**7-inch FPV quadcopter frame**

**Who and why**
- Pilots who build their own long-range camera quadcopters want a bare frame that takes common motors, boards and cameras.
- They fly far from home and crash now and then, so repairs happen in the field.

**Business**
- 500 frames a year.
- Factory cost of the complete frame no more than €70.

**Size and mass**
- Frame no heavier than 250 g.
- Without propellers it fits a carrying tray of 330 x 280 x 60 mm.

**Flight**
- Take-off mass 1.35 kg; each motor pulls up to 20 N.
- A motor may rise no more than 4 mm at full thrust.
- Propeller discs clear each other, and the deck in plan, by at least 10 mm.
- No propeller in the picture of a flight camera that sees 100° across.
- Cruise is about 25° nose down. The satellite receiver must then face the sky.

**Must take**
- Propellers of 177.8 mm; motors with M3 screws on 16 or 19 mm circles.
- Flight boards on 30.5 mm (M3) or 20 mm (M2) squares, stacked up to 18 mm high.
- A video transmitter up to 37 mm square on 30.5 mm holes, or 30 mm square on 20 mm holes.
- A flight camera 19 mm wide with M2 side screws, tilted by hand.
- An action camera up to 160 g, whose foot has two 3 mm tongues at 6.2 mm pitch and an M5 cross screw.
- A six-cell battery up to 650 g, held by the pilot's strap.
- A satellite receiver of 28 x 28 x 10 mm and an antenna on a thin coaxial lead.

**Use and repair**
- Outdoors: damp grass, grit, vibration.
- A bent or broken arm can be changed with hand tools, without unsoldering the boards or opening the deck.
- Knocks on the arm tips must not chip the motor mounts.

**Design reasoning**

**Where the four propellers go**

The picture decides the layout. With the flight camera's lens about 120 mm ahead of the frame's middle, a square X of 320 mm diagonal has its front motors 113 mm forward and 113 mm out. The edge of each 177.8 mm disc then begins about 42° off the camera's axis, inside the 50° that the brief needs clear. So I pull the front motors back and spread both pairs: front at x = -98.7, y = ±124.5 mm, rear at x = 98.0, y = ±127.6 mm. The disc now begins about 55° off axis. Front and rear motors stand 196.7 mm apart, which leaves 18.9 mm between discs. The deck is 41 mm wide at most and clears the front discs by 15 mm in plan.

**One plate or separate arms**

A single plate with four arms is the cheapest to cut and has no joints, but one bent arm scraps it and every board must come off. I make separate arms, clamped between a bottom and a middle plate. Each pair meets on the centre line, so a blow on one root is backed by its neighbour. Each arm is symmetric about its axis and fits either side.

Ten M3 x 12 screws rise from below into press nuts in the middle plate. The plates and arms stack to 2.5 + 5 + 3 = 10.5 mm and the nut's flange adds 1.2 mm, so the screws fill the thread and end 0.3 mm proud. The nuts stay in the plate when an arm is changed.

**Arms: stiffness against price**

The rear arm is the hard case. Its motor sits 174.5 mm from the hub and the plates cover the first 50 mm, so 20 N acts on 124.5 mm. Carbon laminate would suit it and save about 20 g over the four arms, but thick carbon plate costs several times as much as aluminium, and the €70 aim speaks against it. Phenolic laminate is cheap, but at about 9 GPa even an unpocketed arm of this outline would rise more than 10 mm.

I choose 5 mm 7075-T6, routed and anodised, with pockets 4 mm deep in the underside. They remove about 28 g over the four arms and leave the top flat for the motor leads. The rear arm's worst section lies in the first pocket outside the clamp, 84 mm from the hub: 20 N x 90.5 mm = 1,810 N·mm, on a channel with I = 65 mm⁴ and its far edge 2.9 mm from the neutral axis, gives 81 MPa. The alloy yields near 500 MPa. With an average I of 80 mm⁴ the motor rises 20 x 124.5³ / (3 x 71,000 x 80) = 2.3 mm from a rigid clamp. The plates add to that.

**Plates, and what stands between them**

The plates are phenolic laminate, again for price. It also insulates, which helps under bare boards. The worst place is the middle plate's rear lobe. Thrust levers the arm against the lobe's edge with 20 + 2,490/50 = 70 N, 10.5 mm outside the outer screw. That is 735 N·mm on about 10 mm of 3 mm sheet beside the nut hole, or 49 MPa. Phenolic sheet stands 100 MPa or more in bending, but only once: the hole's notch, the pressed nut and repeated thrust aren't in this sum, so flight isn't yet shown to be covered. A crash is another matter.

The deck is 2 mm sheet with a honeycomb of openings, 20 mm above the middle plate. At full throttle the craft feels 80 N / (1.35 x 9.8) = 6 g, so a 650 g battery presses with 38 N and the action camera with 9 N. Four short standoffs carry the deck over the boards. Four long ones, 28 mm, reach down to the bottom plate in the nose, because a 19 mm camera body measures 27 mm across its corners and has to tilt. All are turned 6061 with M3 threads at both ends.

Two slotted plates hold the flight camera, 20 mm apart, and two side plates wall the rear bay. Brackets and screws would add parts, so these uprights stand by tabs in slots. They are 0.08 mm taller than the standoffs beside them, so the deck's screws pinch them. The sheet can be 0.2 mm over its thickness, and the slots are wider by that much. The side plates are open to the floor in the middle, so a 37 mm transmitter board can pass through them.

**Fittings: print or mould**

The action camera mount and the tail holder are needed 500 times a year each. I print both in PA12 powder, since a mould for either would weigh on the price. The mount shares the four nose screws with the deck. The holder's sleeves slide over the rear standoffs and need no screws. Its receiver tray slopes 25° down to the tail and its antenna tube leans 30° back, so in a 25° nose-down cruise the tray is level and the antenna nearly upright.

The motor guard is different. All four motor pads have one outline, so one guard serves 2,000 times a year, and it has to be soft. I mould it in TPU in a single cavity shut by a flat plate, with 1° of draft on the rim and no side actions.

The battery lies on a 2.5 mm EPDM pad with adhesive backing. The screw heads beside it are 1.65 mm high, so they stay 0.85 mm below the pack. The laser cuts the pad without a tool, and two cushions for the transmitter are cut from black sheet of the same thickness.

Cables need few parts. Motor leads lie on the arms under ties, the battery lead passes through the deck's rear slots, and the antenna lead slips through a 1.5 mm slit in its tube.

**Building it and changing an arm**

The long standoffs go on the bottom plate first. The ten arm screws then stand up through it with their heads in a nest, and the arms drop over them. The middle plate, with its nuts and short standoffs, is laid on the screw tips and drawn down in turn. Cushions, uprights, tail holder, deck, camera mount, pad and guards follow. The screws carry thread lock.

To change a rear arm, the pilot draws its two screws, slackens the other arm screws and moves the arm sideways off the hub screw and out. A front arm is also notched round a flight-board screw, so that screw comes out downward too, through its hole in the bottom plate. The boards stay on the other three.

**Check against the brief**

- Cost, €70: not costed; quotes must settle it before release. Phenolic plates, aluminium arms, untooled prints and one common guard serve it.
- Mass, 250 g: estimated at 200 to 220 g, to be weighed.
- Tray, 330 x 280 x 60 mm: met, about 291 x 247 x 52 mm over guards and camera prongs.
- Motor rise, 4 mm: to be tested. The arm gives 2.3 mm; I estimate 3.4 mm with the plates.
- Thrust, 20 N: met on paper in the rear arm, 81 of 500 MPa. Not shown in the plate, where notch and fatigue must be added to the 49 MPa.
- Battery and camera loads: 38 N and 9 N, to be tested on the deck.
- Disc clearance, 10 mm: met, 18.9 mm between discs and 15 mm to the deck.
- Camera view, 100°: met, about 110° with the lens 120 mm forward.
- Receiver to the sky: met, level at 25° nose down.
- Board stack, 18 mm: met, 20 mm clear.
- Motors, boards, transmitter, cameras, receiver and antenna: met, with 16 to 19 mm motor slots, both hole squares in both bays, a 20 mm camera gap, 3.3 mm grooves at 6.2 mm pitch, a 28.3 mm tray 10.3 mm deep and a 3 mm antenna bore.
- Battery strap: met, through the deck's 34.5 mm slots.
- Arm change: met for the arm itself, with the extra screw at the front; open where the plate breaks too.
- Knocks on the tips: guards fitted, to be tested.
- Damp and grit: to be tested, above all at the laminate's cut edges.
- Vibration: the screws are locked, but the arms' ringing is open.

Some weak spots stay open. The phenolic plates will break in a crash sooner than carbon would. A rear arm takes a permanent bend at about 20 x 500/81 = 120 N, but the middle plate's lobe reaches 100 MPa at 20 x 100/49 = 41 N and can break first, and changing it means opening the deck. That plate needs thicker or stronger sheet. With a 65 g motor and propeller the arm rings near 48 Hz; if flight controllers can't filter that, the arm must be thicker, as shallower pockets would gain only a few hertz. On flat ground the frame rests on the screw heads under its bottom plate; the buyer must say whether it needs feet.

design.py (build123d, millimetres) builds the pieces and their assembly, and ends with product, the parts list, where each made piece names the folder of its shop programs. Its other words: bodies: what moves as one, the first standing still; joins: how the copies of a body hold; joints: a tree, each at 0 in the pose drawn; order: each copy with the way it comes from, and how far; carries: the load of its use; yearly: how many are made in a year; spec: the ratings, loads, sizes and flows of such a product; drives: what moves each axis; tools: tool points with their payload; tolerances: datums, sizes and fits that matter, by piece.

FILE: design.py
"""7-inch FPV quadcopter frame, deadcat layout, sold bare. Nose toward -X, tail toward +X."""
import math

from build123d import *


# Materials
LAMINATE = "phenolic laminate"
ARM_ALLOY = "aluminium 7075-T6"
NYLON = "PA12"
ELASTOMER = "TPU"  # the guards are moulded in it, not printed
ALUMINIUM, RUBBER = "aluminium 6061-T6", "rubber EPDM"

# Fasteners: ISO 7380 M3 button heads with a patch of thread lock, M3 press nuts with a six-sided flange
M3, M3_PITCH, M3_HOLE, M3_PLASTIC_HOLE, M2_HOLE = 3, 0.5, 3.2, 3.5, 2.2
M3_HEAD_HOLE, M2_HEAD_HOLE = 6.2, 4.2  # pass the heads of the buyer's screws
HEAD_D, HEAD_H, HEAD_RIM, HEAD_FLAT, HEAD_CROWN_R, KEY_AF, KEY_DEPTH = 5.7, 1.65, 0.25, 2.6, 3, 2, 1.1
NUT_AF, NUT_FLANGE, FASTENER_CHAMFER = 5.5, 1.2, 0.35
POST_SCREW, MOUNT_SCREW, ARM_SCREW = 8, 10, 12  # lengths
NUT_HOLE, NUT_SHANK_L = 4.2, 2.5
NUT_SHANK_D = 4.25  # a straight knurl, 4.4 over its crests, drawn plain at its mean diameter

# Thicknesses, and the levels that follow from them
BOTTOM_T, ARM_T, MIDDLE_T, TOP_T, PAD_T = 2.5, 5, 3, 2, 2.5  # the pad holds the battery 0.85 above the screw heads
SHORT_POST = 20
LONG_POST = ARM_T + MIDDLE_T + SHORT_POST
Z_BOTTOM = HEAD_H
Z_ARM = Z_BOTTOM + BOTTOM_T
Z_MIDDLE = Z_ARM + ARM_T
Z_BAY = Z_MIDDLE + MIDDLE_T
Z_TOP = Z_BAY + SHORT_POST
Z_DECK = Z_TOP + TOP_T
PINCH = 0.04  # at each end of the upright plates and the tail sleeves, so that the deck's screws clamp them

# Arms: each pair radiates from a hub on the centre line and butts round a screw there; headings are those of the arms on +Y; an arm fits either side
FRONT_HUB, FRONT_HEADING, FRONT_REACH = -63, 106, 129.5
REAR_HUB, REAR_HEADING, REAR_REACH = -21, 47, 174.5
FRONT_HUB_SCREW, REAR_HUB_SCREW = 0, 3  # behind each hub, where the two roots back the screw's head and nut
FRONT_FLANK = [(24, 9, 40), (72, 5, 300)]  # along the arm, half width, corner radius
REAR_FLANK = [(20, 8, 40), (95, 4.5, 900)]
FRONT_BOLTS = [(27.5, 0), (38.5, 0)]  # along and across the arm
REAR_BOLTS = [(11.5, 3), (39.5, 0)]  # the inner hole has a twin, used on the other side
FRONT_LOBE, REAR_LOBE = 48, 50  # how far the clamping plates cover each arm
ROOT_GAP, ROOT_R = 0.05, 1  # each root to the centre line and its corners
BOLT_LEAD = 0.3  # where the screws enter the arms

FRONT_POCKETS = [(43, 66, 4.8, 3.6), (68, 91, 3.5, 3.5), (93, 118, 3.6, 4.8)]
REAR_POCKETS = [(17, 35, 4, 3.8), (73, 100, 3, 3), (102, 131, 3.2, 3.6), (133, 163, 3.6, 4.8)]
POCKET_DEPTH, POCKET_R = 4, 2.8

# Motor pad, from the motor's axis: M3 on the 16 and 19 mm circles
MOTOR_PAD = [(-27, 5.5, 60), (-15, 6.5, 8), (-6.5, 11, 4), (0, 8.5, 12), (7, 11, 4), (12, 7, 12), (25, 0, 4.5)]
MOTOR_CIRCLES, MOTOR_BORE = (16, 19), 7.5
VENT_AT, VENT_R, VENT_CORNER = 12, 3.5, 0.8

# Motor guard: four ribs grip the pad and a spigot its bore; the heads of the motor's screws pass the floor and bear on the arm
GUARD_RIM, GUARD_H, GUARD_START = 1.4, 6, -16
GUARD_DRAFT = 1
GUARD_FLOOR, GUARD_LEAD = 1.6, 0.3
RIB_SIDES, RIB_AT = (1, 5), 0.3  # which sides of the pad, and how far along them
RIB_R, RIB_GRIP, RIB_LEAD = 0.7, 0.3, 1.2
SPIGOT_D, SPIGOT_H, SPIGOT_WALL, SPIGOT_LEAD = MOTOR_BORE + 0.4, 2.5, 1.5, 0.5

# Standoffs: place (x, half spacing) and shape
NOSE_POST, CAGE_POST, MID_POST, TAIL_POST = (-128, 14), (-88, 14), (-25, 15.5), (67, 10.5)
POST_D, POST_WAIST, POST_COLLAR, POST_EDGE = 6, 3.6, 7, 0.3
POST_THREAD, POST_DRILL, POST_DRILL_DEPTH, POST_DRILL_ANGLE = 6.8, 2.5, 7.6, 118

# Board patterns: flight stack on the front hub, whose screws all bear under the middle plate; video transmitter in the rear bay
STACK_M3, STACK_M2 = 30.5, 20
VTX_X, VTX_WIDEST = 32.5, 32.5  # for a board of up to 37 x 37 on 3 mm spacers
SMALL_VTX_X = 36  # for a board of up to 30 x 30
BAY_RIBS, BAY_RIB_W, BAY_RIB_L, BAY_RIB_R = (22, 35), 3, 24, 0.5  # cushions across the floor, under the transmitter

# Middle plate: half outlines are (x, y, corner radius)
MIDDLE_NOSE = [(-82.5, 0, 0), (-82.5, 19, 6), (-80, 25, 10)]
MIDDLE_WAIST = [(-61, 23.5, 3), (-44, 21, 3), (-40, 17, 3), (-28.5, 17, 3), (-24.5, 19.5, 3.5), (-18, 17, 2)]
MIDDLE_TAIL = [(10, 23.5, 4), (28, 15.5, 10), (42.5, 15.5, 3), (46, 19.5, 3), (53, 18.5, 4), (57.5, 21, 3), (61, 16, 4), (71, 14, 4), (71, 0, 0)]
LOBE_R = 1.5
STRAP_WINDOW = (-38.5, 5.5, 19, 1.5)  # x, length, width, corner radius
TIE_HOLES, LEAD_HOLE, LEAD_HOLE_D = [(8, 17), (57, 17)], (17.5, 7.5), NUT_HOLE
TIE_SLOT = (50.5, 6, 5)  # x, y, length

# Bottom plate
BOTTOM_NOSE = [(-123.5, 0, 0), (-123.5, 8, 3), (-131.5, 11, 3), (-131.5, 17, 3), (-84, 17, 4), (-79.5, 24, 6)]
BOTTOM_WAIST = [(-58, 18.5, 4), (-48.5, 11, 6), (-25, 11, 3)]
BOTTOM_TAIL = [(0, 11, 8), (0, 0, 0)]
FLOOR_WINDOW_X, FLOOR_WINDOW_AF = -112, 12

# Top plate
TOP_NOSE = [(-123.5, 0, 4), (-132, 11.5, 4), (-132, 17, 3.5), (-97, 17, 8), (-90, 20.5, 8)]
DECK_SIDE = [(8, 20.5, 8), (21, 15, 8)]
TOP_TAIL = [(47, 15, 3), (50, 16.5, 3), (71, 14.5, 4), (71, 7.5, 3.5), (62, 0, 4)]
CELL_AF, CELL_R, CELL_X, CELL_COUNT = 8, 1.1, -78.5, 5  # first cell and count on the centre line
CELL_PITCH_X, CELL_PITCH_Y = 20.5, 12.5  # a staggered row lies between each two
STRAP_SLOT = [(16, 2.5, CELL_R), (50.5, 2.5, CELL_R), (50.5, 11, CELL_R), (45.5, 9.5, 4), (22, 9.5, 4), (16, 11.5, CELL_R)]

# Battery pad
PAD_FRONT = [(-82, 0, 0), (-71.5, 20.5, 1), (-38.5, 20.5, 0.5), (-41, 15.5, 0), (-35, 13.5, 0), (-32.5, 14, 1), (-29.5, 9, 0)]
PAD_NOTCH = [(-25, 9, 0), (-22, 14, 1), (-19.5, 13.5, 0), (-13.5, 15.5, 0), (-15.5, 20.5, 0.5)]
PAD_END = [(49, DECK_SIDE[-1][1], 1)]
GRAIN_PITCH, GRAIN_W, GRAIN_DEPTH, GRAIN_ANGLE, GRAIN_LINES = 2, 0.15, 0.3, 45, 71

# Tabs and their T-bone slots
TAB, TAB_PLAY, TAB_SHORT, TAB_LEAD, TAB_RELIEF, SLOT_RELIEF = 5, 0.1, 0.2, 0.5, 1.2, 0.8
SHEET_OVER = 0.2  # the laminate is sold up to this much over its thickness, and the slots are wider by it

# Camera plates: 20 mm apart for a micro FPV camera on M2 screws
CAMERA_X, CAMERA_GAP, CAMERA_T, CAMERA_L = -109.5, 20, 2, 24
CAMERA_TABS = [(TAB - CAMERA_L) / 2, (CAMERA_L - TAB) / 2]  # the shoulders lie between them, where the decks can spring
CAMERA_SLOTS = [
    ((-9, 19.5), (8, 19.5)), ((-9, 14), (-2.5, 14)), ((4, 13.5), (8, 14)), ((-9, 9), (0.5, 9)), ((7, 7.5), (9, 9)),
    ((-9, 4), (-5.5, 4)), ((-1.5, 4), (8, 4)),
]

# Side plates: they stand on the line from the middle to the tail standoff; places run from the middle one
SIDE_T, SIDE_FROM, SIDE_TO, SIDE_STEP, SIDE_RAIL, SIDE_LINTEL, SIDE_R = 2, 3.5, 87.5, 35, 7, 17, 1.2
SIDE_TOP, SIDE_KNEE, SIDE_DROP = (SIDE_STEP - TAB / 2, 79), 13, 0.5  # the edge that the deck bears on, and its slopes
ARCH_FROM, ARCH_POST = 38.5, (67, 71)  # the transmitter passes through the arch
ARCH_TO, ARCH_SILL = 77, (9.5, 11.5)  # below its sill the rear post steps back to clear a 37 mm board
WINDOW_FROM, WINDOW_TO, WINDOW_LOW = 79.5, 85, 3
SIDE_ARCH = [
    (ARCH_FROM, 0, 0), (ARCH_FROM, SIDE_LINTEL, SIDE_R), (ARCH_POST[0], SIDE_LINTEL, SIDE_R),
    (ARCH_POST[0], ARCH_SILL[0], SIDE_R), (ARCH_TO, ARCH_SILL[0], SIDE_R), (ARCH_TO, 0, 0),
]
SIDE_WINDOW = [
    (WINDOW_FROM, WINDOW_LOW), (WINDOW_TO, WINDOW_LOW), (WINDOW_TO, SIDE_LINTEL),
    (ARCH_POST[1], SIDE_LINTEL), (ARCH_POST[1], ARCH_SILL[1]), (WINDOW_FROM, ARCH_SILL[1]),
]
SIDE_LOWER_TABS, SIDE_UPPER_TABS = [24, ARCH_TO + TAB / 2], [SIDE_STEP]

# Action camera mount: GoPro three-prong fitting, for the camera's own M5 thumb screw and nut
MOUNT_T, MOUNT_X = 2, -108
MOUNT_OUTLINE = [(-123.5, 0, 4), (-132, 11.5, 4), (-132, 17.5, 4), (-97, 17, 8), (-84.5, 21, 5), (-82, 13, 5), (-90.5, 0, 4)]
PRONG_D, PRONG_RISE, PRONG_FOOT = 15, 8, 3.5
PRONG_MID, PRONG_GAP, PRONG_OUTER = 2.9, 3.3, 5
M5_HOLE, M5_NUT_AF, M5_NUT_DEPTH = 5.5, 8.3, 3
M5_NUT_GRIP, NUT_RIB_R, NUT_RIB_LEAD = 7.8, 0.6, 1  # three crush ribs keep an ISO 4032 nut, 8 across flats

# Tail holder, from the tail standoffs and the foot of its sleeves; the tray takes a 28 x 28 x 10 GPS module
GPS_W, GPS_PLAY = 28, 0.3
SLEEVE_D, SLEEVE_H = 8.5, SHORT_POST + 2 * PINCH
SLEEVE_BORE, SLEEVE_LEAD, WEB_W = POST_D + 0.3, 0.3, 4
SLEEVE_GRIP, SLEEVE_RIB_R = POST_D - 0.1, 0.5  # three crush ribs in each bore grip the standoff
NECK_W, NECK_PROFILE = 23.5, [(4.5, 18.5, 0), (17, 13.5, 0), (19, 6, 0), (18, -1, 1), (4.5, -1.5, 1)]
TRAY_TILT, TRAY_L, TRAY_W, TRAY_H = 25, 31.5, 33, 11.5
TRAY_WALL, TRAY_FLOOR = 1.4, 1.2
TRAY_X, TRAY_DROP = 17.5, 5.5  # its front rim, and its lowest edge below the sleeves
LEAD_SLOT_L, LEAD_SLOT_W = 7.5, 18
GUIDES_AT, GUIDE_R, GUIDE_H, GUIDE_LEAD = (4, 27), 1.1, 3, 3  # low ribs on the side walls centre the module
CATCH_AT, CATCH_R = 19, 2.25
CATCH_BARB, CATCH_H, CATCH_LEAD, CATCH_BACK = 0.5, 1.5, 25, 30  # each wall springs by the barb; the back slope presses the module down
CATCH_Y = GPS_W / 2 - CATCH_BARB + CATCH_R
TUBE_TIP, TUBE_LEAN, TUBE_D, TUBE_BORE, TUBE_L = (20, 31.5), 30, 5.5, 3, 22
TUBE_SLIT = 1.5  # passes a 1.13 or 1.37 coaxial lead without opening

SIDES = (-1, 1)
SIDE_HEADING = math.degrees(math.atan2(TAIL_POST[1] - MID_POST[1], TAIL_POST[0] - MID_POST[0]))


def along(origin, heading, u, v=0):
    """The point u along a heading from origin, and v to the left of it."""
    c, s = math.cos(math.radians(heading)), math.sin(math.radians(heading))
    return origin[0] + u * c - v * s, origin[1] + u * s + v * c


def pairs(*points):
    """Each point on both sides of the centre line."""
    return [(x, side * y) for x, y in points for side in SIDES]


def square(x, pitch):
    return pairs((x - pitch / 2, pitch / 2), (x + pitch / 2, pitch / 2))


def both_halves(half):
    return half + [(x, -y, r) for x, y, r in reversed(half) if y]


def profile(corners):
    """A face through corners (x, y, radius)."""
    with BuildSketch(mode=Mode.PRIVATE) as sketch:
        with BuildLine():
            FilletPolyline([c[:2] for c in corners], radius=[c[2] for c in corners], close=True)
        make_face()
    face = sketch.face()
    return face if face.normal_at().Z > 0 else -face


def hexagon(across_flats, corner):
    r = across_flats / math.sqrt(3)
    return profile([(*along((0, 0), 60 * k, r), corner) for k in range(6)])


def half_width(flank, u):
    (u0, w0, _), (u1, w1, _) = flank
    return w0 + (w1 - w0) * (u - u0) / (u1 - u0)


def lobe(hub, heading, flank, length):
    """The two corners where a clamping plate ends on an arm, flush with its flanks."""
    return [(*along((hub, 0), heading, length, side * half_width(flank, length)), LOBE_R) for side in (1, -1)]


FRONT_CORNERS = lobe(FRONT_HUB, FRONT_HEADING, FRONT_FLANK, FRONT_LOBE)
REAR_CORNERS = lobe(REAR_HUB, REAR_HEADING, REAR_FLANK, REAR_LOBE)
CLAMP_BOLTS = [
    *pairs(*(along((FRONT_HUB, 0), FRONT_HEADING, *b) for b in FRONT_BOLTS)),
    *pairs(*(along((REAR_HUB, 0), REAR_HEADING, *b) for b in REAR_BOLTS)),
    (FRONT_HUB + FRONT_HUB_SCREW, 0),
    (REAR_HUB + REAR_HUB_SCREW, 0),
]
LONG_POSTS, SHORT_POSTS = pairs(NOSE_POST, CAGE_POST), pairs(MID_POST, TAIL_POST)
CELLS = [(CELL_X + (k + abs(row) / 2) * CELL_PITCH_X, row * CELL_PITCH_Y / 2) for row in range(-2, 3) for k in range(CELL_COUNT - abs(row))]


def slot_face(thickness):
    """A slot for a tab; the cutter's reliefs lie in its long sides, so that its ends are flat."""
    length, width = TAB + TAB_PLAY, thickness + SHEET_OVER + TAB_PLAY
    with BuildSketch(mode=Mode.PRIVATE) as sketch:
        Rectangle(length, width)
        with GridLocations(length - 2 * SLOT_RELIEF, width, 2, 2):
            Circle(SLOT_RELIEF)
    return sketch.face()


def camera_tab_slots():
    places = pairs(*((CAMERA_X + u, (CAMERA_GAP + CAMERA_T) / 2) for u in CAMERA_TABS))
    return [Pos(p) * slot_face(CAMERA_T) for p in places]


def side_tab_slots(tabs):
    places = pairs(*(along(MID_POST, SIDE_HEADING, u) for u in tabs))
    return [Pos(x, y) * Rot(Z=SIDE_HEADING if y > 0 else -SIDE_HEADING) * slot_face(SIDE_T) for x, y in places]


def with_tabs(blank, tabs, edge, length):
    """A blank with tabs on one edge, and the cutter's relief wherever a shoulder meets one; a negative length points down."""
    reliefs = [(u + side * (TAB / 2 + TAB_RELIEF), edge) for u in tabs for side in SIDES]
    with BuildSketch(mode=Mode.PRIVATE) as sketch:
        add(blank)
        for u in tabs:
            a, b, tip = u - TAB / 2, u + TAB / 2, edge + length
            add(profile([(a, edge, 0), (b, edge, 0), (b, tip, TAB_LEAD), (a, tip, TAB_LEAD)]))
        with Locations(*filter(blank.is_inside, reliefs)):
            Circle(TAB_RELIEF, mode=Mode.SUBTRACT)
    return sketch.face()


def motor_openings(hole):
    """The four screw slots and the vent of a motor pad, about the motor's axis."""
    small, large = MOTOR_CIRCLES
    with BuildSketch(mode=Mode.PRIVATE) as sketch:
        with PolarLocations((small + large) / 4, 4, start_angle=45):
            SlotCenterToCenter((large - small) / 2, hole)
        add(profile([(*along((VENT_AT, 0), 120 * k, VENT_R), VENT_CORNER) for k in range(3)]))
    return sketch.sketch


def arm_solid(heading, reach, flank, hub_screw, bolts, pockets):
    """An arm along +X from its hub, its root pointed to butt against its twin on the centre line."""
    root = flank[0][1]
    mitre = lambda v: (ROOT_GAP + v * abs(math.cos(math.radians(heading)))) / math.sin(math.radians(heading))
    half = [(mitre(0), 0, 0), (mitre(root), root, ROOT_R), *flank, *((reach + u, v, r) for u, v, r in MOTOR_PAD)]
    with BuildPart(mode=Mode.PRIVATE) as arm:
        with BuildSketch():
            add(profile(both_halves(half)))
            with Locations(*sorted(set(pairs(along((0, 0), heading, hub_screw))))):
                Circle(M3_HOLE / 2, mode=Mode.SUBTRACT)
            with Locations((reach, 0)):
                Circle(MOTOR_BORE / 2, mode=Mode.SUBTRACT)
                add(motor_openings(M3_HOLE), mode=Mode.SUBTRACT)
        extrude(amount=ARM_T)
        with BuildSketch():
            for start, end, inner, outer in pockets:
                add(profile(both_halves([(start, inner, POCKET_R), (end, outer, POCKET_R)])))
        extrude(amount=POCKET_DEPTH, mode=Mode.SUBTRACT)
        with Locations(Plane.XY.reverse()), Locations(*sorted(set(pairs(*bolts)))):
            CounterSinkHole(M3_HOLE / 2, M3_HOLE / 2 + BOLT_LEAD, counter_sink_angle=90)
    return arm.part


def make_front_arm():
    small, large = (along((0, 0), -FRONT_HEADING, -pitch / 2, pitch / 2) for pitch in (STACK_M2, STACK_M3))
    with BuildPart() as arm:
        add(arm_solid(FRONT_HEADING, FRONT_REACH, FRONT_FLANK, FRONT_HUB_SCREW, FRONT_BOLTS, FRONT_POCKETS))
        with BuildSketch():  # notches for the heads of the stack screws
            for u, v in pairs(small):
                SlotCenterPoint((u, 2 * v), (u, v), M2_HEAD_HOLE)
            with Locations(*pairs(large)):
                Circle(M3_HEAD_HOLE / 2)
        extrude(amount=ARM_T, mode=Mode.SUBTRACT)
    return arm.part


def make_rear_arm():
    return arm_solid(REAR_HEADING, REAR_REACH, REAR_FLANK, REAR_HUB_SCREW, REAR_BOLTS, REAR_POCKETS)


def make_bottom_plate():
    with BuildPart() as plate:
        with BuildSketch():
            add(profile(both_halves(BOTTOM_NOSE + FRONT_CORNERS + BOTTOM_WAIST + REAR_CORNERS + BOTTOM_TAIL)))
            with Locations(*CLAMP_BOLTS, *LONG_POSTS):
                Circle(M3_HOLE / 2, mode=Mode.SUBTRACT)
            with Locations(*square(FRONT_HUB, STACK_M3)[:2]):  # the rear stack screws clear its waist
                Circle(M3_HEAD_HOLE / 2, mode=Mode.SUBTRACT)
            with Locations(*square(FRONT_HUB, STACK_M2)):
                Circle(M2_HEAD_HOLE / 2, mode=Mode.SUBTRACT)
            add(camera_tab_slots(), mode=Mode.SUBTRACT)
            with Locations((FLOOR_WINDOW_X, 0)):
                add(hexagon(FLOOR_WINDOW_AF, CELL_R), mode=Mode.SUBTRACT)
        extrude(amount=BOTTOM_T)
    return plate.part


def make_middle_plate():
    with BuildPart() as plate:
        with BuildSketch():
            add(profile(both_halves(MIDDLE_NOSE + FRONT_CORNERS + MIDDLE_WAIST + REAR_CORNERS + MIDDLE_TAIL)))
            with Locations(*CLAMP_BOLTS):
                Circle(NUT_HOLE / 2, mode=Mode.SUBTRACT)
            with Locations(*SHORT_POSTS, *square(FRONT_HUB, STACK_M3)):
                Circle(M3_HOLE / 2, mode=Mode.SUBTRACT)
            for start, end in zip(square(VTX_X, STACK_M3), square(VTX_X, VTX_WIDEST)):
                SlotCenterPoint((Vector(start) + Vector(end)) / 2, end, M3_HOLE, mode=Mode.SUBTRACT)
            with Locations(*square(FRONT_HUB, STACK_M2), *square(SMALL_VTX_X, STACK_M2), *pairs(*TIE_HOLES)):
                Circle(M2_HOLE / 2, mode=Mode.SUBTRACT)
            with Locations(LEAD_HOLE):
                Circle(LEAD_HOLE_D / 2, mode=Mode.SUBTRACT)
            with Locations(*pairs(TIE_SLOT[:2])):
                SlotOverall(TIE_SLOT[2], M2_HOLE, rotation=90, mode=Mode.SUBTRACT)
            with Locations((STRAP_WINDOW[0], 0)):
                RectangleRounded(*STRAP_WINDOW[1:], mode=Mode.SUBTRACT)
            add(side_tab_slots(SIDE_LOWER_TABS), mode=Mode.SUBTRACT)
        extrude(amount=MIDDLE_T)
    return plate.part


def deck_openings():
    """The honeycomb and the two strap slots, which the top plate and the pad share."""
    with BuildSketch(mode=Mode.PRIVATE) as sketch:
        with Locations(*CELLS):
            add(hexagon(CELL_AF, CELL_R))
        add([profile([(x, side * y, r) for x, y, r in STRAP_SLOT]) for side in SIDES])
    return sketch.sketch


def make_top_plate():
    with BuildPart() as plate:
        with BuildSketch():
            add(profile(both_halves(TOP_NOSE + DECK_SIDE + TOP_TAIL)))
            add(deck_openings(), mode=Mode.SUBTRACT)
            with Locations(*LONG_POSTS, *SHORT_POSTS):
                Circle(M3_HOLE / 2, mode=Mode.SUBTRACT)
            add(camera_tab_slots() + side_tab_slots(SIDE_UPPER_TABS), mode=Mode.SUBTRACT)
        extrude(amount=TOP_T)
    return plate.part


def pad_outline():
    with BuildSketch(mode=Mode.PRIVATE) as sketch:
        add(profile(both_halves(PAD_FRONT + PAD_NOTCH + DECK_SIDE + PAD_END)))
        add(deck_openings(), mode=Mode.SUBTRACT)
    return sketch.sketch


def make_battery_pad():
    with BuildPart() as pad:
        with BuildSketch():
            add(pad_outline())
        extrude(amount=PAD_T - GRAIN_DEPTH)
        with BuildSketch(Plane.XY.offset(PAD_T - GRAIN_DEPTH)):
            add(pad_outline())
            for side in SIDES:
                with Locations(Rot(Z=side * GRAIN_ANGLE)), GridLocations(GRAIN_PITCH, 0, GRAIN_LINES, 1):
                    Rectangle(GRAIN_W, GRAIN_LINES * GRAIN_PITCH, mode=Mode.SUBTRACT)
        extrude(amount=GRAIN_DEPTH)
    return pad.part


def make_bay_rib():
    with BuildPart() as rib:
        with BuildSketch():
            RectangleRounded(BAY_RIB_W, BAY_RIB_L, BAY_RIB_R)
        extrude(amount=PAD_T)
    return rib.part


def make_camera_plate():
    height = LONG_POST + 2 * PINCH
    with BuildSketch(mode=Mode.PRIVATE) as blank:
        Rectangle(CAMERA_L, height, align=(Align.CENTER, Align.MIN))
    footed = with_tabs(blank.face(), CAMERA_TABS, 0, TAB_SHORT - BOTTOM_T)
    with BuildPart() as plate:
        with BuildSketch():
            add(with_tabs(footed, CAMERA_TABS, height, TOP_T - TAB_SHORT))
            for start, end in CAMERA_SLOTS:
                SlotCenterPoint((Vector(start) + Vector(end)) / 2, end, M2_HOLE, mode=Mode.SUBTRACT)
        extrude(amount=CAMERA_T)
    return plate.part


def make_side_plate():
    height = SHORT_POST + 2 * PINCH
    blank = profile([
        (SIDE_FROM, 0, 0), *SIDE_ARCH, (SIDE_TO, 0, 0), (SIDE_TO, height - SIDE_DROP, 0), (SIDE_TOP[1], height, 0), (SIDE_TOP[0], height, 0),
        (SIDE_STEP, SIDE_KNEE, SIDE_R), (SIDE_STEP, SIDE_RAIL, SIDE_R), (SIDE_FROM, SIDE_RAIL, SIDE_R),
    ])
    footed = with_tabs(blank, SIDE_LOWER_TABS, 0, TAB_SHORT - MIDDLE_T)
    with BuildPart() as plate:
        with BuildSketch():
            add(with_tabs(footed, SIDE_UPPER_TABS, height, TOP_T - TAB_SHORT))
            add(profile([(u, z, SIDE_R) for u, z in SIDE_WINDOW]), mode=Mode.SUBTRACT)
        extrude(amount=SIDE_T)
    return plate.part


def standoff(length):
    """A waisted standoff, tapped M3 at both ends."""
    r, waist = POST_D / 2, POST_WAIST / 2
    point = POST_DRILL_DEPTH + POST_DRILL / 2 / math.tan(math.radians(POST_DRILL_ANGLE / 2))
    end = [
        (0, point), (POST_DRILL / 2, POST_DRILL_DEPTH), (POST_DRILL / 2, POST_THREAD), (M3 / 2, POST_THREAD), (M3 / 2, 0),
        (r - POST_EDGE, 0), (r, POST_EDGE), (r, POST_COLLAR), (waist, POST_COLLAR + r - waist),
    ]
    with BuildPart() as post:
        with BuildSketch(Plane.XZ):
            Polygon(*end, *((x, length - z) for x, z in reversed(end)), align=None)
        revolve(axis=Axis.Z)
    return post.part


def make_long_standoff():
    return standoff(LONG_POST)


def make_short_standoff():
    return standoff(SHORT_POST)


def pointed_rib(radius, length, lead):
    """A round rib below z = 0, with a cone above it as its lead-in."""
    with BuildPart(mode=Mode.PRIVATE) as rib:
        Cylinder(radius, length, align=(Align.CENTER, Align.CENTER, Align.MAX))
        Cone(radius, 0, lead, align=(Align.CENTER, Align.CENTER, Align.MIN))
    return rib.part


def rib_place(side):
    """The centre of a rib that bites into one side of the motor pad."""
    (u0, v0, _), (u1, v1, _) = MOTOR_PAD[side:side + 2]
    return along((u0, v0), math.degrees(math.atan2(v1 - v0, u1 - u0)), RIB_AT * math.hypot(u1 - u0, v1 - v0), RIB_R - RIB_GRIP)


def make_motor_guard():
    """A shoe round the motor pad; its origin lies under the motor's axis."""
    pad = profile(both_halves([(*MOTOR_PAD[0][:2], 0), *MOTOR_PAD[1:]]))
    ribs, rib_top = pairs(*map(rib_place, RIB_SIDES)), GUARD_H - GUARD_LEAD - RIB_LEAD
    outside, bore, lean = SPIGOT_D / 2, SPIGOT_D / 2 - SPIGOT_WALL, SPIGOT_H * math.tan(math.radians(GUARD_DRAFT))
    with BuildPart() as guard:
        with BuildSketch():
            add(pad)
            offset(amount=GUARD_RIM)
        extrude(amount=GUARD_H, taper=GUARD_DRAFT)
        with BuildSketch(Plane.XY.offset(GUARD_H).reverse()):
            add(pad)
        extrude(amount=GUARD_H - GUARD_FLOOR, taper=GUARD_DRAFT, mode=Mode.SUBTRACT)
        chamfer(guard.faces().sort_by(Axis.Z)[-1].inner_wires()[0].edges(), GUARD_LEAD)
        with BuildSketch():
            add(motor_openings(M3_HEAD_HOLE))
        extrude(amount=GUARD_H, mode=Mode.SUBTRACT)
        with BuildSketch(Plane.XZ.shift_origin((0, 0, GUARD_FLOOR))):
            Polygon((bore, 0), (outside, 0), (outside - lean, SPIGOT_H - SPIGOT_LEAD), (outside - lean - SPIGOT_LEAD, SPIGOT_H), (bore + lean, SPIGOT_H), align=None)
        revolve(axis=Axis.Z)
        with Locations(*((x, y, rib_top) for x, y in ribs)):
            add(pointed_rib(RIB_R, rib_top, RIB_LEAD))
        split(bisect_by=Plane(Pos(X=GUARD_START) * Rot(Y=90 + GUARD_DRAFT)))
    return guard.part


def make_camera_mount():
    r, axis = PRONG_D / 2, MOUNT_T + PRONG_RISE
    width = PRONG_MID + 2 * (PRONG_GAP + PRONG_OUTER)
    with BuildPart() as mount:
        with BuildSketch():
            add(profile(both_halves(MOUNT_OUTLINE)))
            with Locations(*LONG_POSTS):
                Circle(M3_PLASTIC_HOLE / 2, mode=Mode.SUBTRACT)
        extrude(amount=MOUNT_T)
        with BuildSketch(Plane.XZ):
            with Locations((MOUNT_X, MOUNT_T)):
                Rectangle(PRONG_D, PRONG_RISE, align=(Align.CENTER, Align.MIN))
                Rectangle(PRONG_D + 2 * PRONG_FOOT, PRONG_FOOT, align=(Align.CENTER, Align.MIN))
            with Locations(*((MOUNT_X + side * (r + PRONG_FOOT), MOUNT_T + PRONG_FOOT) for side in SIDES)):
                Circle(PRONG_FOOT, mode=Mode.SUBTRACT)
            with Locations((MOUNT_X, axis)):
                Circle(r)
                Circle(M5_HOLE / 2, mode=Mode.SUBTRACT)
        extrude(amount=width / 2, both=True)
        with Locations(*((x, y, MOUNT_T) for x, y in pairs((MOUNT_X, (PRONG_MID + PRONG_GAP) / 2)))):
            Box(PRONG_D + 2 * PRONG_FOOT, PRONG_GAP, PRONG_RISE + r, align=(Align.CENTER, Align.CENTER, Align.MIN), mode=Mode.SUBTRACT)
        with BuildSketch(Plane.XZ.offset(width / 2)):
            with Locations((MOUNT_X, axis)):
                RegularPolygon(M5_NUT_AF / 2, 6, major_radius=False)
        extrude(amount=-M5_NUT_DEPTH, mode=Mode.SUBTRACT)
        with Locations(Plane.XZ.offset(width / 2 - NUT_RIB_LEAD)), Locations((MOUNT_X, axis)), PolarLocations(M5_NUT_GRIP / 2 + NUT_RIB_R, 3, start_angle=90):
            add(pointed_rib(NUT_RIB_R, M5_NUT_DEPTH - NUT_RIB_LEAD, NUT_RIB_LEAD))
    return mount.part


def catch():
    """A double cone, widest at the tray's rim and flat on the outside; the module lies toward -X."""
    top, below = CATCH_R - CATCH_H * math.tan(math.radians(CATCH_LEAD)), CATCH_R / math.tan(math.radians(CATCH_BACK))
    with BuildPart(mode=Mode.PRIVATE) as cone:
        with BuildSketch(Plane.YZ):
            Polygon((0, -below), (CATCH_R, 0), (top, CATCH_H), (0, CATCH_H), align=None)
        revolve(axis=Axis.Z)
        split(bisect_by=Plane.YZ.offset(TRAY_W / 2 - CATCH_Y), keep=Keep.BOTTOM)
    return cone.part


def make_tail_holder():
    """Sleeves, neck, antenna tube and GPS tray; its origin lies between the tail standoffs, on the middle plate."""
    tilt = math.radians(TRAY_TILT)
    rim = Plane(Pos(TRAY_X, 0, TRAY_L * math.sin(tilt) + TRAY_H * math.cos(tilt) - TRAY_DROP) * Rot(Y=TRAY_TILT))
    tip = Plane(Pos(TUBE_TIP[0], 0, TUBE_TIP[1]) * Rot(Y=TUBE_LEAN))
    sleeves, mouth = pairs((0, TAIL_POST[1])), SLEEVE_BORE / 2 + SLEEVE_LEAD
    front, top, _ = NECK_PROFILE[0]
    guides = pairs(*((u, (GPS_W + GPS_PLAY) / 2 + GUIDE_R) for u in GUIDES_AT))
    from_front = (Align.MIN, Align.CENTER)
    with BuildPart() as holder:
        with BuildSketch():
            with Locations(*sleeves):
                Circle(SLEEVE_D / 2)
        extrude(amount=SLEEVE_H)
        with BuildSketch():
            with Locations(*pairs((0, (NECK_W - WEB_W) / 2))):
                Rectangle(front, WEB_W, align=from_front)
        extrude(amount=top)
        with BuildSketch(Plane.XZ):
            add(profile(NECK_PROFILE))
        extrude(amount=NECK_W / 2, both=True)
        with BuildSketch(rim):
            Rectangle(TRAY_L, TRAY_W, align=from_front)
        extrude(amount=-TRAY_H)
        with BuildSketch(tip):
            Circle(TUBE_D / 2)
        extrude(amount=-TUBE_L)
        with BuildSketch(rim):
            with Locations((TRAY_WALL, 0)):
                Rectangle(GPS_W + GPS_PLAY, TRAY_W - 2 * TRAY_WALL, align=from_front)
        extrude(amount=TRAY_FLOOR - TRAY_H, mode=Mode.SUBTRACT)
        with BuildSketch(rim):
            with Locations((TRAY_WALL, 0)):
                Rectangle(LEAD_SLOT_L, LEAD_SLOT_W, align=from_front)
        extrude(amount=-2 * TRAY_H, mode=Mode.SUBTRACT)
        with Locations(rim.offset(TRAY_FLOOR - TRAY_H + GUIDE_H)), Locations(*guides):
            add(pointed_rib(GUIDE_R, GUIDE_H, GUIDE_LEAD))
        with Locations(rim), Locations((CATCH_AT, 0)), PolarLocations(CATCH_Y, 2, start_angle=90):
            add(catch())
        with BuildSketch(tip):
            Circle(TUBE_BORE / 2)
            Rectangle(TUBE_L / 2, TUBE_SLIT, align=(Align.MAX, Align.CENTER))
        extrude(amount=-2 * TUBE_L, mode=Mode.SUBTRACT)
        with BuildSketch():
            with Locations(*sleeves):
                Circle(SLEEVE_BORE / 2)
                with PolarLocations(SLEEVE_GRIP / 2 + SLEEVE_RIB_R, 3):
                    Circle(SLEEVE_RIB_R, mode=Mode.SUBTRACT)
        extrude(amount=SLEEVE_H, mode=Mode.SUBTRACT)
        with Locations(Plane.XY.reverse(), Plane.XY.offset(SLEEVE_H)), Locations(*sleeves):
            Cone(0, mouth, mouth, align=(Align.CENTER, Align.CENTER, Align.MAX), mode=Mode.SUBTRACT)
    return holder.part


def make_screw(length):
    """ISO 7380 button head; the origin is the middle of the face that bears."""
    with BuildPart() as screw:
        with BuildSketch(Plane.XZ):
            with BuildLine():
                Polyline((HEAD_FLAT / 2, HEAD_H), (0, HEAD_H), (0, -length), (M3 / 2 - FASTENER_CHAMFER, -length),
                         (M3 / 2, FASTENER_CHAMFER - length), (M3 / 2, 0), (HEAD_D / 2, 0), (HEAD_D / 2, HEAD_RIM))
                RadiusArc((HEAD_D / 2, HEAD_RIM), (HEAD_FLAT / 2, HEAD_H), -HEAD_CROWN_R)
            make_face()
        revolve(axis=Axis.Z)
        with BuildSketch(Plane.XY.offset(HEAD_H)):
            RegularPolygon(KEY_AF / 2, 6, major_radius=False)
        extrude(amount=-KEY_DEPTH, mode=Mode.SUBTRACT)
    return screw.part


def make_nut():
    """Press nut; the origin is the middle of the flange's underside."""
    flat, corner = NUT_AF / 2, NUT_AF / 2 + FASTENER_CHAMFER / math.tan(math.radians(30))
    shank = NUT_SHANK_D / 2
    with BuildPart() as nut:
        with BuildSketch(Plane.XZ):
            Polygon((M3 / 2, -NUT_SHANK_L), (shank - FASTENER_CHAMFER, -NUT_SHANK_L), (shank, FASTENER_CHAMFER - NUT_SHANK_L), (shank, 0),
                    (corner, 0), (corner, NUT_FLANGE - FASTENER_CHAMFER), (flat, NUT_FLANGE), (M3 / 2, NUT_FLANGE), align=None)
        revolve(axis=Axis.Z)
        with BuildSketch():
            RegularPolygon(flat, 6, major_radius=False)
        extrude(amount=NUT_SHANK_L, both=True, mode=Mode.INTERSECT)
    return nut.part


def arm_place(hub, heading, side):
    return Location((hub, 0, Z_ARM), (0, 0, side * heading))


def guard_place(hub, heading, reach, side):
    return Location((*along((hub, 0), side * heading, reach), Z_ARM - GUARD_FLOOR), (0, 0, side * heading))


def upright(x, y, z, heading, thickness):
    """Stands a flat plate on its lower edge, with its middle plane through x, y."""
    return Location((x, y, z), (0, 0, heading)) * Rot(X=90) * Pos(Z=-thickness / 2)


def from_below(x, y, z):
    return Location((x, y, z), (180, 0, 0))


if __name__ == "__main__":
    front_arm, rear_arm, guard = make_front_arm(), make_rear_arm(), make_motor_guard()
    camera_plate, side_plate, bay_rib = make_camera_plate(), make_side_plate(), make_bay_rib()
    long_standoff, short_standoff, nut = make_long_standoff(), make_short_standoff(), make_nut()
    post_screw, mount_screw, arm_screw = make_screw(POST_SCREW), make_screw(MOUNT_SCREW), make_screw(ARM_SCREW)
    assembly = Compound(children=[
        Location((0, 0, Z_MIDDLE)) * make_middle_plate(),  # Middle plate-1
        Location((0, 0, Z_BOTTOM)) * make_bottom_plate(),  # Bottom plate-1
        Location((0, 0, Z_TOP)) * make_top_plate(),  # Top plate-1
        *[arm_place(FRONT_HUB, FRONT_HEADING, side) * front_arm for side in SIDES],  # Front arm
        *[arm_place(REAR_HUB, REAR_HEADING, side) * rear_arm for side in SIDES],  # Rear arm
        *[guard_place(FRONT_HUB, FRONT_HEADING, FRONT_REACH, side) * guard for side in SIDES],  # Motor guard
        *[guard_place(REAR_HUB, REAR_HEADING, REAR_REACH, side) * guard for side in SIDES],  # Motor guard
        *[upright(CAMERA_X, side * (CAMERA_GAP + CAMERA_T) / 2, Z_ARM - PINCH, 0, CAMERA_T) * camera_plate for side in SIDES],  # Camera plate
        *[upright(MID_POST[0], side * MID_POST[1], Z_BAY - PINCH, side * SIDE_HEADING, SIDE_T) * side_plate for side in SIDES],  # Side plate
        *[Location((x, y, Z_ARM)) * long_standoff for x, y in LONG_POSTS],  # Long standoff
        *[Location((x, y, Z_BAY)) * short_standoff for x, y in SHORT_POSTS],  # Short standoff
        Location((0, 0, Z_DECK)) * make_camera_mount(),  # Camera mount-1
        Location((TAIL_POST[0], 0, Z_BAY - PINCH)) * make_tail_holder(),  # Tail holder-1
        Location((0, 0, Z_DECK)) * make_battery_pad(),  # Battery pad-1
        *[Location((x, 0, Z_BAY)) * bay_rib for x in BAY_RIBS],  # Bay rib
        *[Location((x, y, Z_BAY), (0, 0, 90)) * nut for x, y in CLAMP_BOLTS],  # Arm nut
        *[from_below(x, y, Z_BOTTOM) * arm_screw for x, y in CLAMP_BOLTS],  # Arm screw, thread lock
        *[from_below(x, y, Z_BOTTOM) * post_screw for x, y in LONG_POSTS],  # Standoff screw, thread lock
        *[from_below(x, y, Z_MIDDLE) * post_screw for x, y in SHORT_POSTS],  # Standoff screw, thread lock
        *[Location((x, y, Z_DECK)) * post_screw for x, y in SHORT_POSTS],  # Standoff screw, thread lock
        *[Location((x, y, Z_DECK + MOUNT_T)) * mount_screw for x, y in LONG_POSTS],  # Mount screw, thread lock
    ])


def copies(name, first, last):
    return [f"{name}-{k}" for k in range(first, last + 1)]


def female_thread(start, end):
    return {"male": False, "d": M3, "pitch": M3_PITCH, "from": [0, 0, start], "to": [0, 0, end]}


def post_threads(length):
    return [female_thread(0, POST_THREAD), female_thread(length, length - POST_THREAD)]


def held_height(foot, top):
    """A height between the decks, held so closely that some pinch is always left."""
    return {"general": "ISO 2768-mK", "datums": [foot], "features": [{"at": top, "place": PINCH}]}


POST_RIM = (M3 + POST_D) / 4
CARBON = "#2c2f38 plastic"
BLACK, ANODISED, ARM_FINISH = "#1f222b plastic", "#1c1d22 anodised", "#2c2f38 anodised"
UP, DOWN = [0, 0, 1], [0, 0, -1]
ARMS = copies("Front arm", 1, 2) + copies("Rear arm", 1, 2)
MOTORS = pairs(along((FRONT_HUB, 0), FRONT_HEADING, FRONT_REACH), along((REAR_HUB, 0), REAR_HEADING, REAR_REACH))
BATTERY_KG, CAMERA_KG, GRAVITY, THRUST = 0.65, 0.16, 9.8, 20  # a 6S pack, an action camera, newtons of a 2807 motor
FULL_THROTTLE_G = 6  # four motors on 1.35 kg at take-off

product = {
    "name": "7-inch FPV quadcopter frame",
    "yearly": 500,
    "pieces": {
        "Middle plate": {"folder": "middle_plate", "material": LAMINATE, "finish": CARBON},
        "Bottom plate": {"folder": "bottom_plate", "material": LAMINATE, "finish": CARBON},
        "Top plate": {"folder": "top_plate", "material": LAMINATE, "finish": CARBON},
        "Front arm": {"folder": "front_arm", "material": ARM_ALLOY, "finish": ARM_FINISH},
        "Rear arm": {"folder": "rear_arm", "material": ARM_ALLOY, "finish": ARM_FINISH},
        "Camera plate": {"folder": "camera_plate", "material": LAMINATE, "finish": CARBON},
        "Side plate": {"folder": "side_plate", "material": LAMINATE, "finish": CARBON},
        "Long standoff": {"folder": "long_standoff", "material": ALUMINIUM, "finish": ANODISED, "threads": post_threads(LONG_POST)},
        "Short standoff": {"folder": "short_standoff", "material": ALUMINIUM, "finish": ANODISED, "threads": post_threads(SHORT_POST)},
        "Motor guard": {"folder": "motor_guard", "material": ELASTOMER, "finish": BLACK},
        "Camera mount": {"folder": "camera_mount", "material": NYLON, "finish": BLACK},
        "Tail holder": {"folder": "tail_holder", "material": NYLON, "finish": BLACK},
        "Battery pad": {"folder": "battery_pad", "material": RUBBER, "finish": "#413f48 rubber"},
        "Bay rib": {"folder": "bay_rib", "material": RUBBER, "finish": "black rubber"},
        "Arm nut": {"bought": f"M3 knurled press nut, hex flange {NUT_AF}, for a {NUT_HOLE} hole", "material": "steel", "finish": "zinc steel", "grams": 0.3,
                    "threads": [female_thread(NUT_FLANGE, -NUT_SHANK_L)]},
        "Arm screw, thread lock": {"bought": f"ISO7380 M3x{ARM_SCREW}", "finish": "blackened steel"},
        "Standoff screw, thread lock": {"bought": f"ISO7380 M3x{POST_SCREW}", "finish": "blackened steel"},
        "Mount screw, thread lock": {"bought": f"ISO7380 M3x{MOUNT_SCREW}", "finish": "blackened steel"},
    },
    "bodies": {"frame": ["Middle plate-1"]},
    "joins": [
        ["Battery pad-1", "Top plate-1", "glue"],  # its own adhesive backing
        *([rib, "Middle plate-1", "glue"] for rib in copies("Bay rib", 1, 2)),
        *([nut, "Middle plate-1", "press"] for nut in copies("Arm nut", 1, 10)),
        *([guard, arm, "press"] for guard, arm in zip(copies("Motor guard", 1, 4), ARMS)),
    ],
    "joints": [],
    "drives": [],  # sold without motors, boards or wires
    "tools": [
        {"on": "Battery pad-1", "at": [0, 0, Z_DECK + PAD_T], "payload_kg": BATTERY_KG},
        {"on": "Camera mount-1", "at": [MOUNT_X, 0, Z_DECK + MOUNT_T + PRONG_RISE], "payload_kg": CAMERA_KG},
    ],
    "order": [
        {"put": ["Bottom plate-1"]},
        {"put": copies("Long standoff", 1, 4), "from": UP, "travel": 10},
        {"put": copies("Standoff screw, thread lock", 1, 4), "from": DOWN, "travel": 15},
        {"put": copies("Arm screw, thread lock", 1, 10), "from": DOWN, "travel": 20},  # heads in the bench's nest, they stand as pilots and keep the arms from tipping
        {"put": ["Front arm-1", "Rear arm-1"], "from": UP, "travel": 35},
        {"put": ["Front arm-2", "Rear arm-2"], "from": UP, "travel": 35},
        {"group": "bay", "steps": [
            {"put": ["Middle plate-1"]},
            {"put": copies("Arm nut", 1, 10), "from": UP, "travel": 10},
            {"put": copies("Short standoff", 1, 4), "from": UP, "travel": 10},
            {"put": copies("Standoff screw, thread lock", 5, 8), "from": DOWN, "travel": 15},
        ]},
        {"put": ["@bay"], "from": UP, "travel": 35},  # laid on the pilots, which are then run up into its nuts in turn
        {"put": copies("Bay rib", 1, 2), "from": UP, "travel": 25},
        {"put": copies("Camera plate", 1, 2) + copies("Side plate", 1, 2), "from": UP, "travel": 35},
        {"put": ["Tail holder-1"], "from": UP, "travel": 30},
        {"put": ["Top plate-1"], "from": UP, "travel": 25},
        {"put": copies("Standoff screw, thread lock", 9, 12), "from": UP, "travel": 15},
        {"put": ["Camera mount-1"], "from": UP, "travel": 15},
        {"put": copies("Mount screw, thread lock", 1, 4), "from": UP, "travel": 25},
        {"put": ["Battery pad-1"], "from": UP, "travel": 15},
        {"put": copies("Motor guard", 1, 4), "from": DOWN, "travel": 12},
    ],
    "carries": [{"on": [copy], "newtons": round(kg * GRAVITY * FULL_THROTTLE_G)} for copy, kg in (("Battery pad-1", BATTERY_KG), ("Camera mount-1", CAMERA_KG))],
    "tolerances": {
        "Camera plate": held_height([0, 0, CAMERA_T / 2], [0, LONG_POST + 2 * PINCH, CAMERA_T / 2]),
        "Side plate": held_height([SIDE_STEP, 0, SIDE_T / 2], [ARCH_POST[0], SHORT_POST + 2 * PINCH, SIDE_T / 2]),
        "Long standoff": held_height([POST_RIM, 0, 0], [POST_RIM, 0, LONG_POST]),
        "Short standoff": held_height([POST_RIM, 0, 0], [POST_RIM, 0, SHORT_POST]),
    },
    "spec": {
        "grams": 200,
        "use": "outdoor",
        "loads": [{"on": arm, "newtons": THRUST, "way": UP, "at": [x, y, Z_MIDDLE]} for arm, (x, y) in zip(ARMS, MOTORS)],
        "mates": [["Middle plate-1", f"holes {STACK_M3}"], ["Middle plate-1", f"holes {STACK_M2}"], ["Front arm-1", f"PCD {MOTOR_CIRCLES[1]}"], ["Rear arm-1", f"PCD {MOTOR_CIRCLES[1]}"]],
    },
}
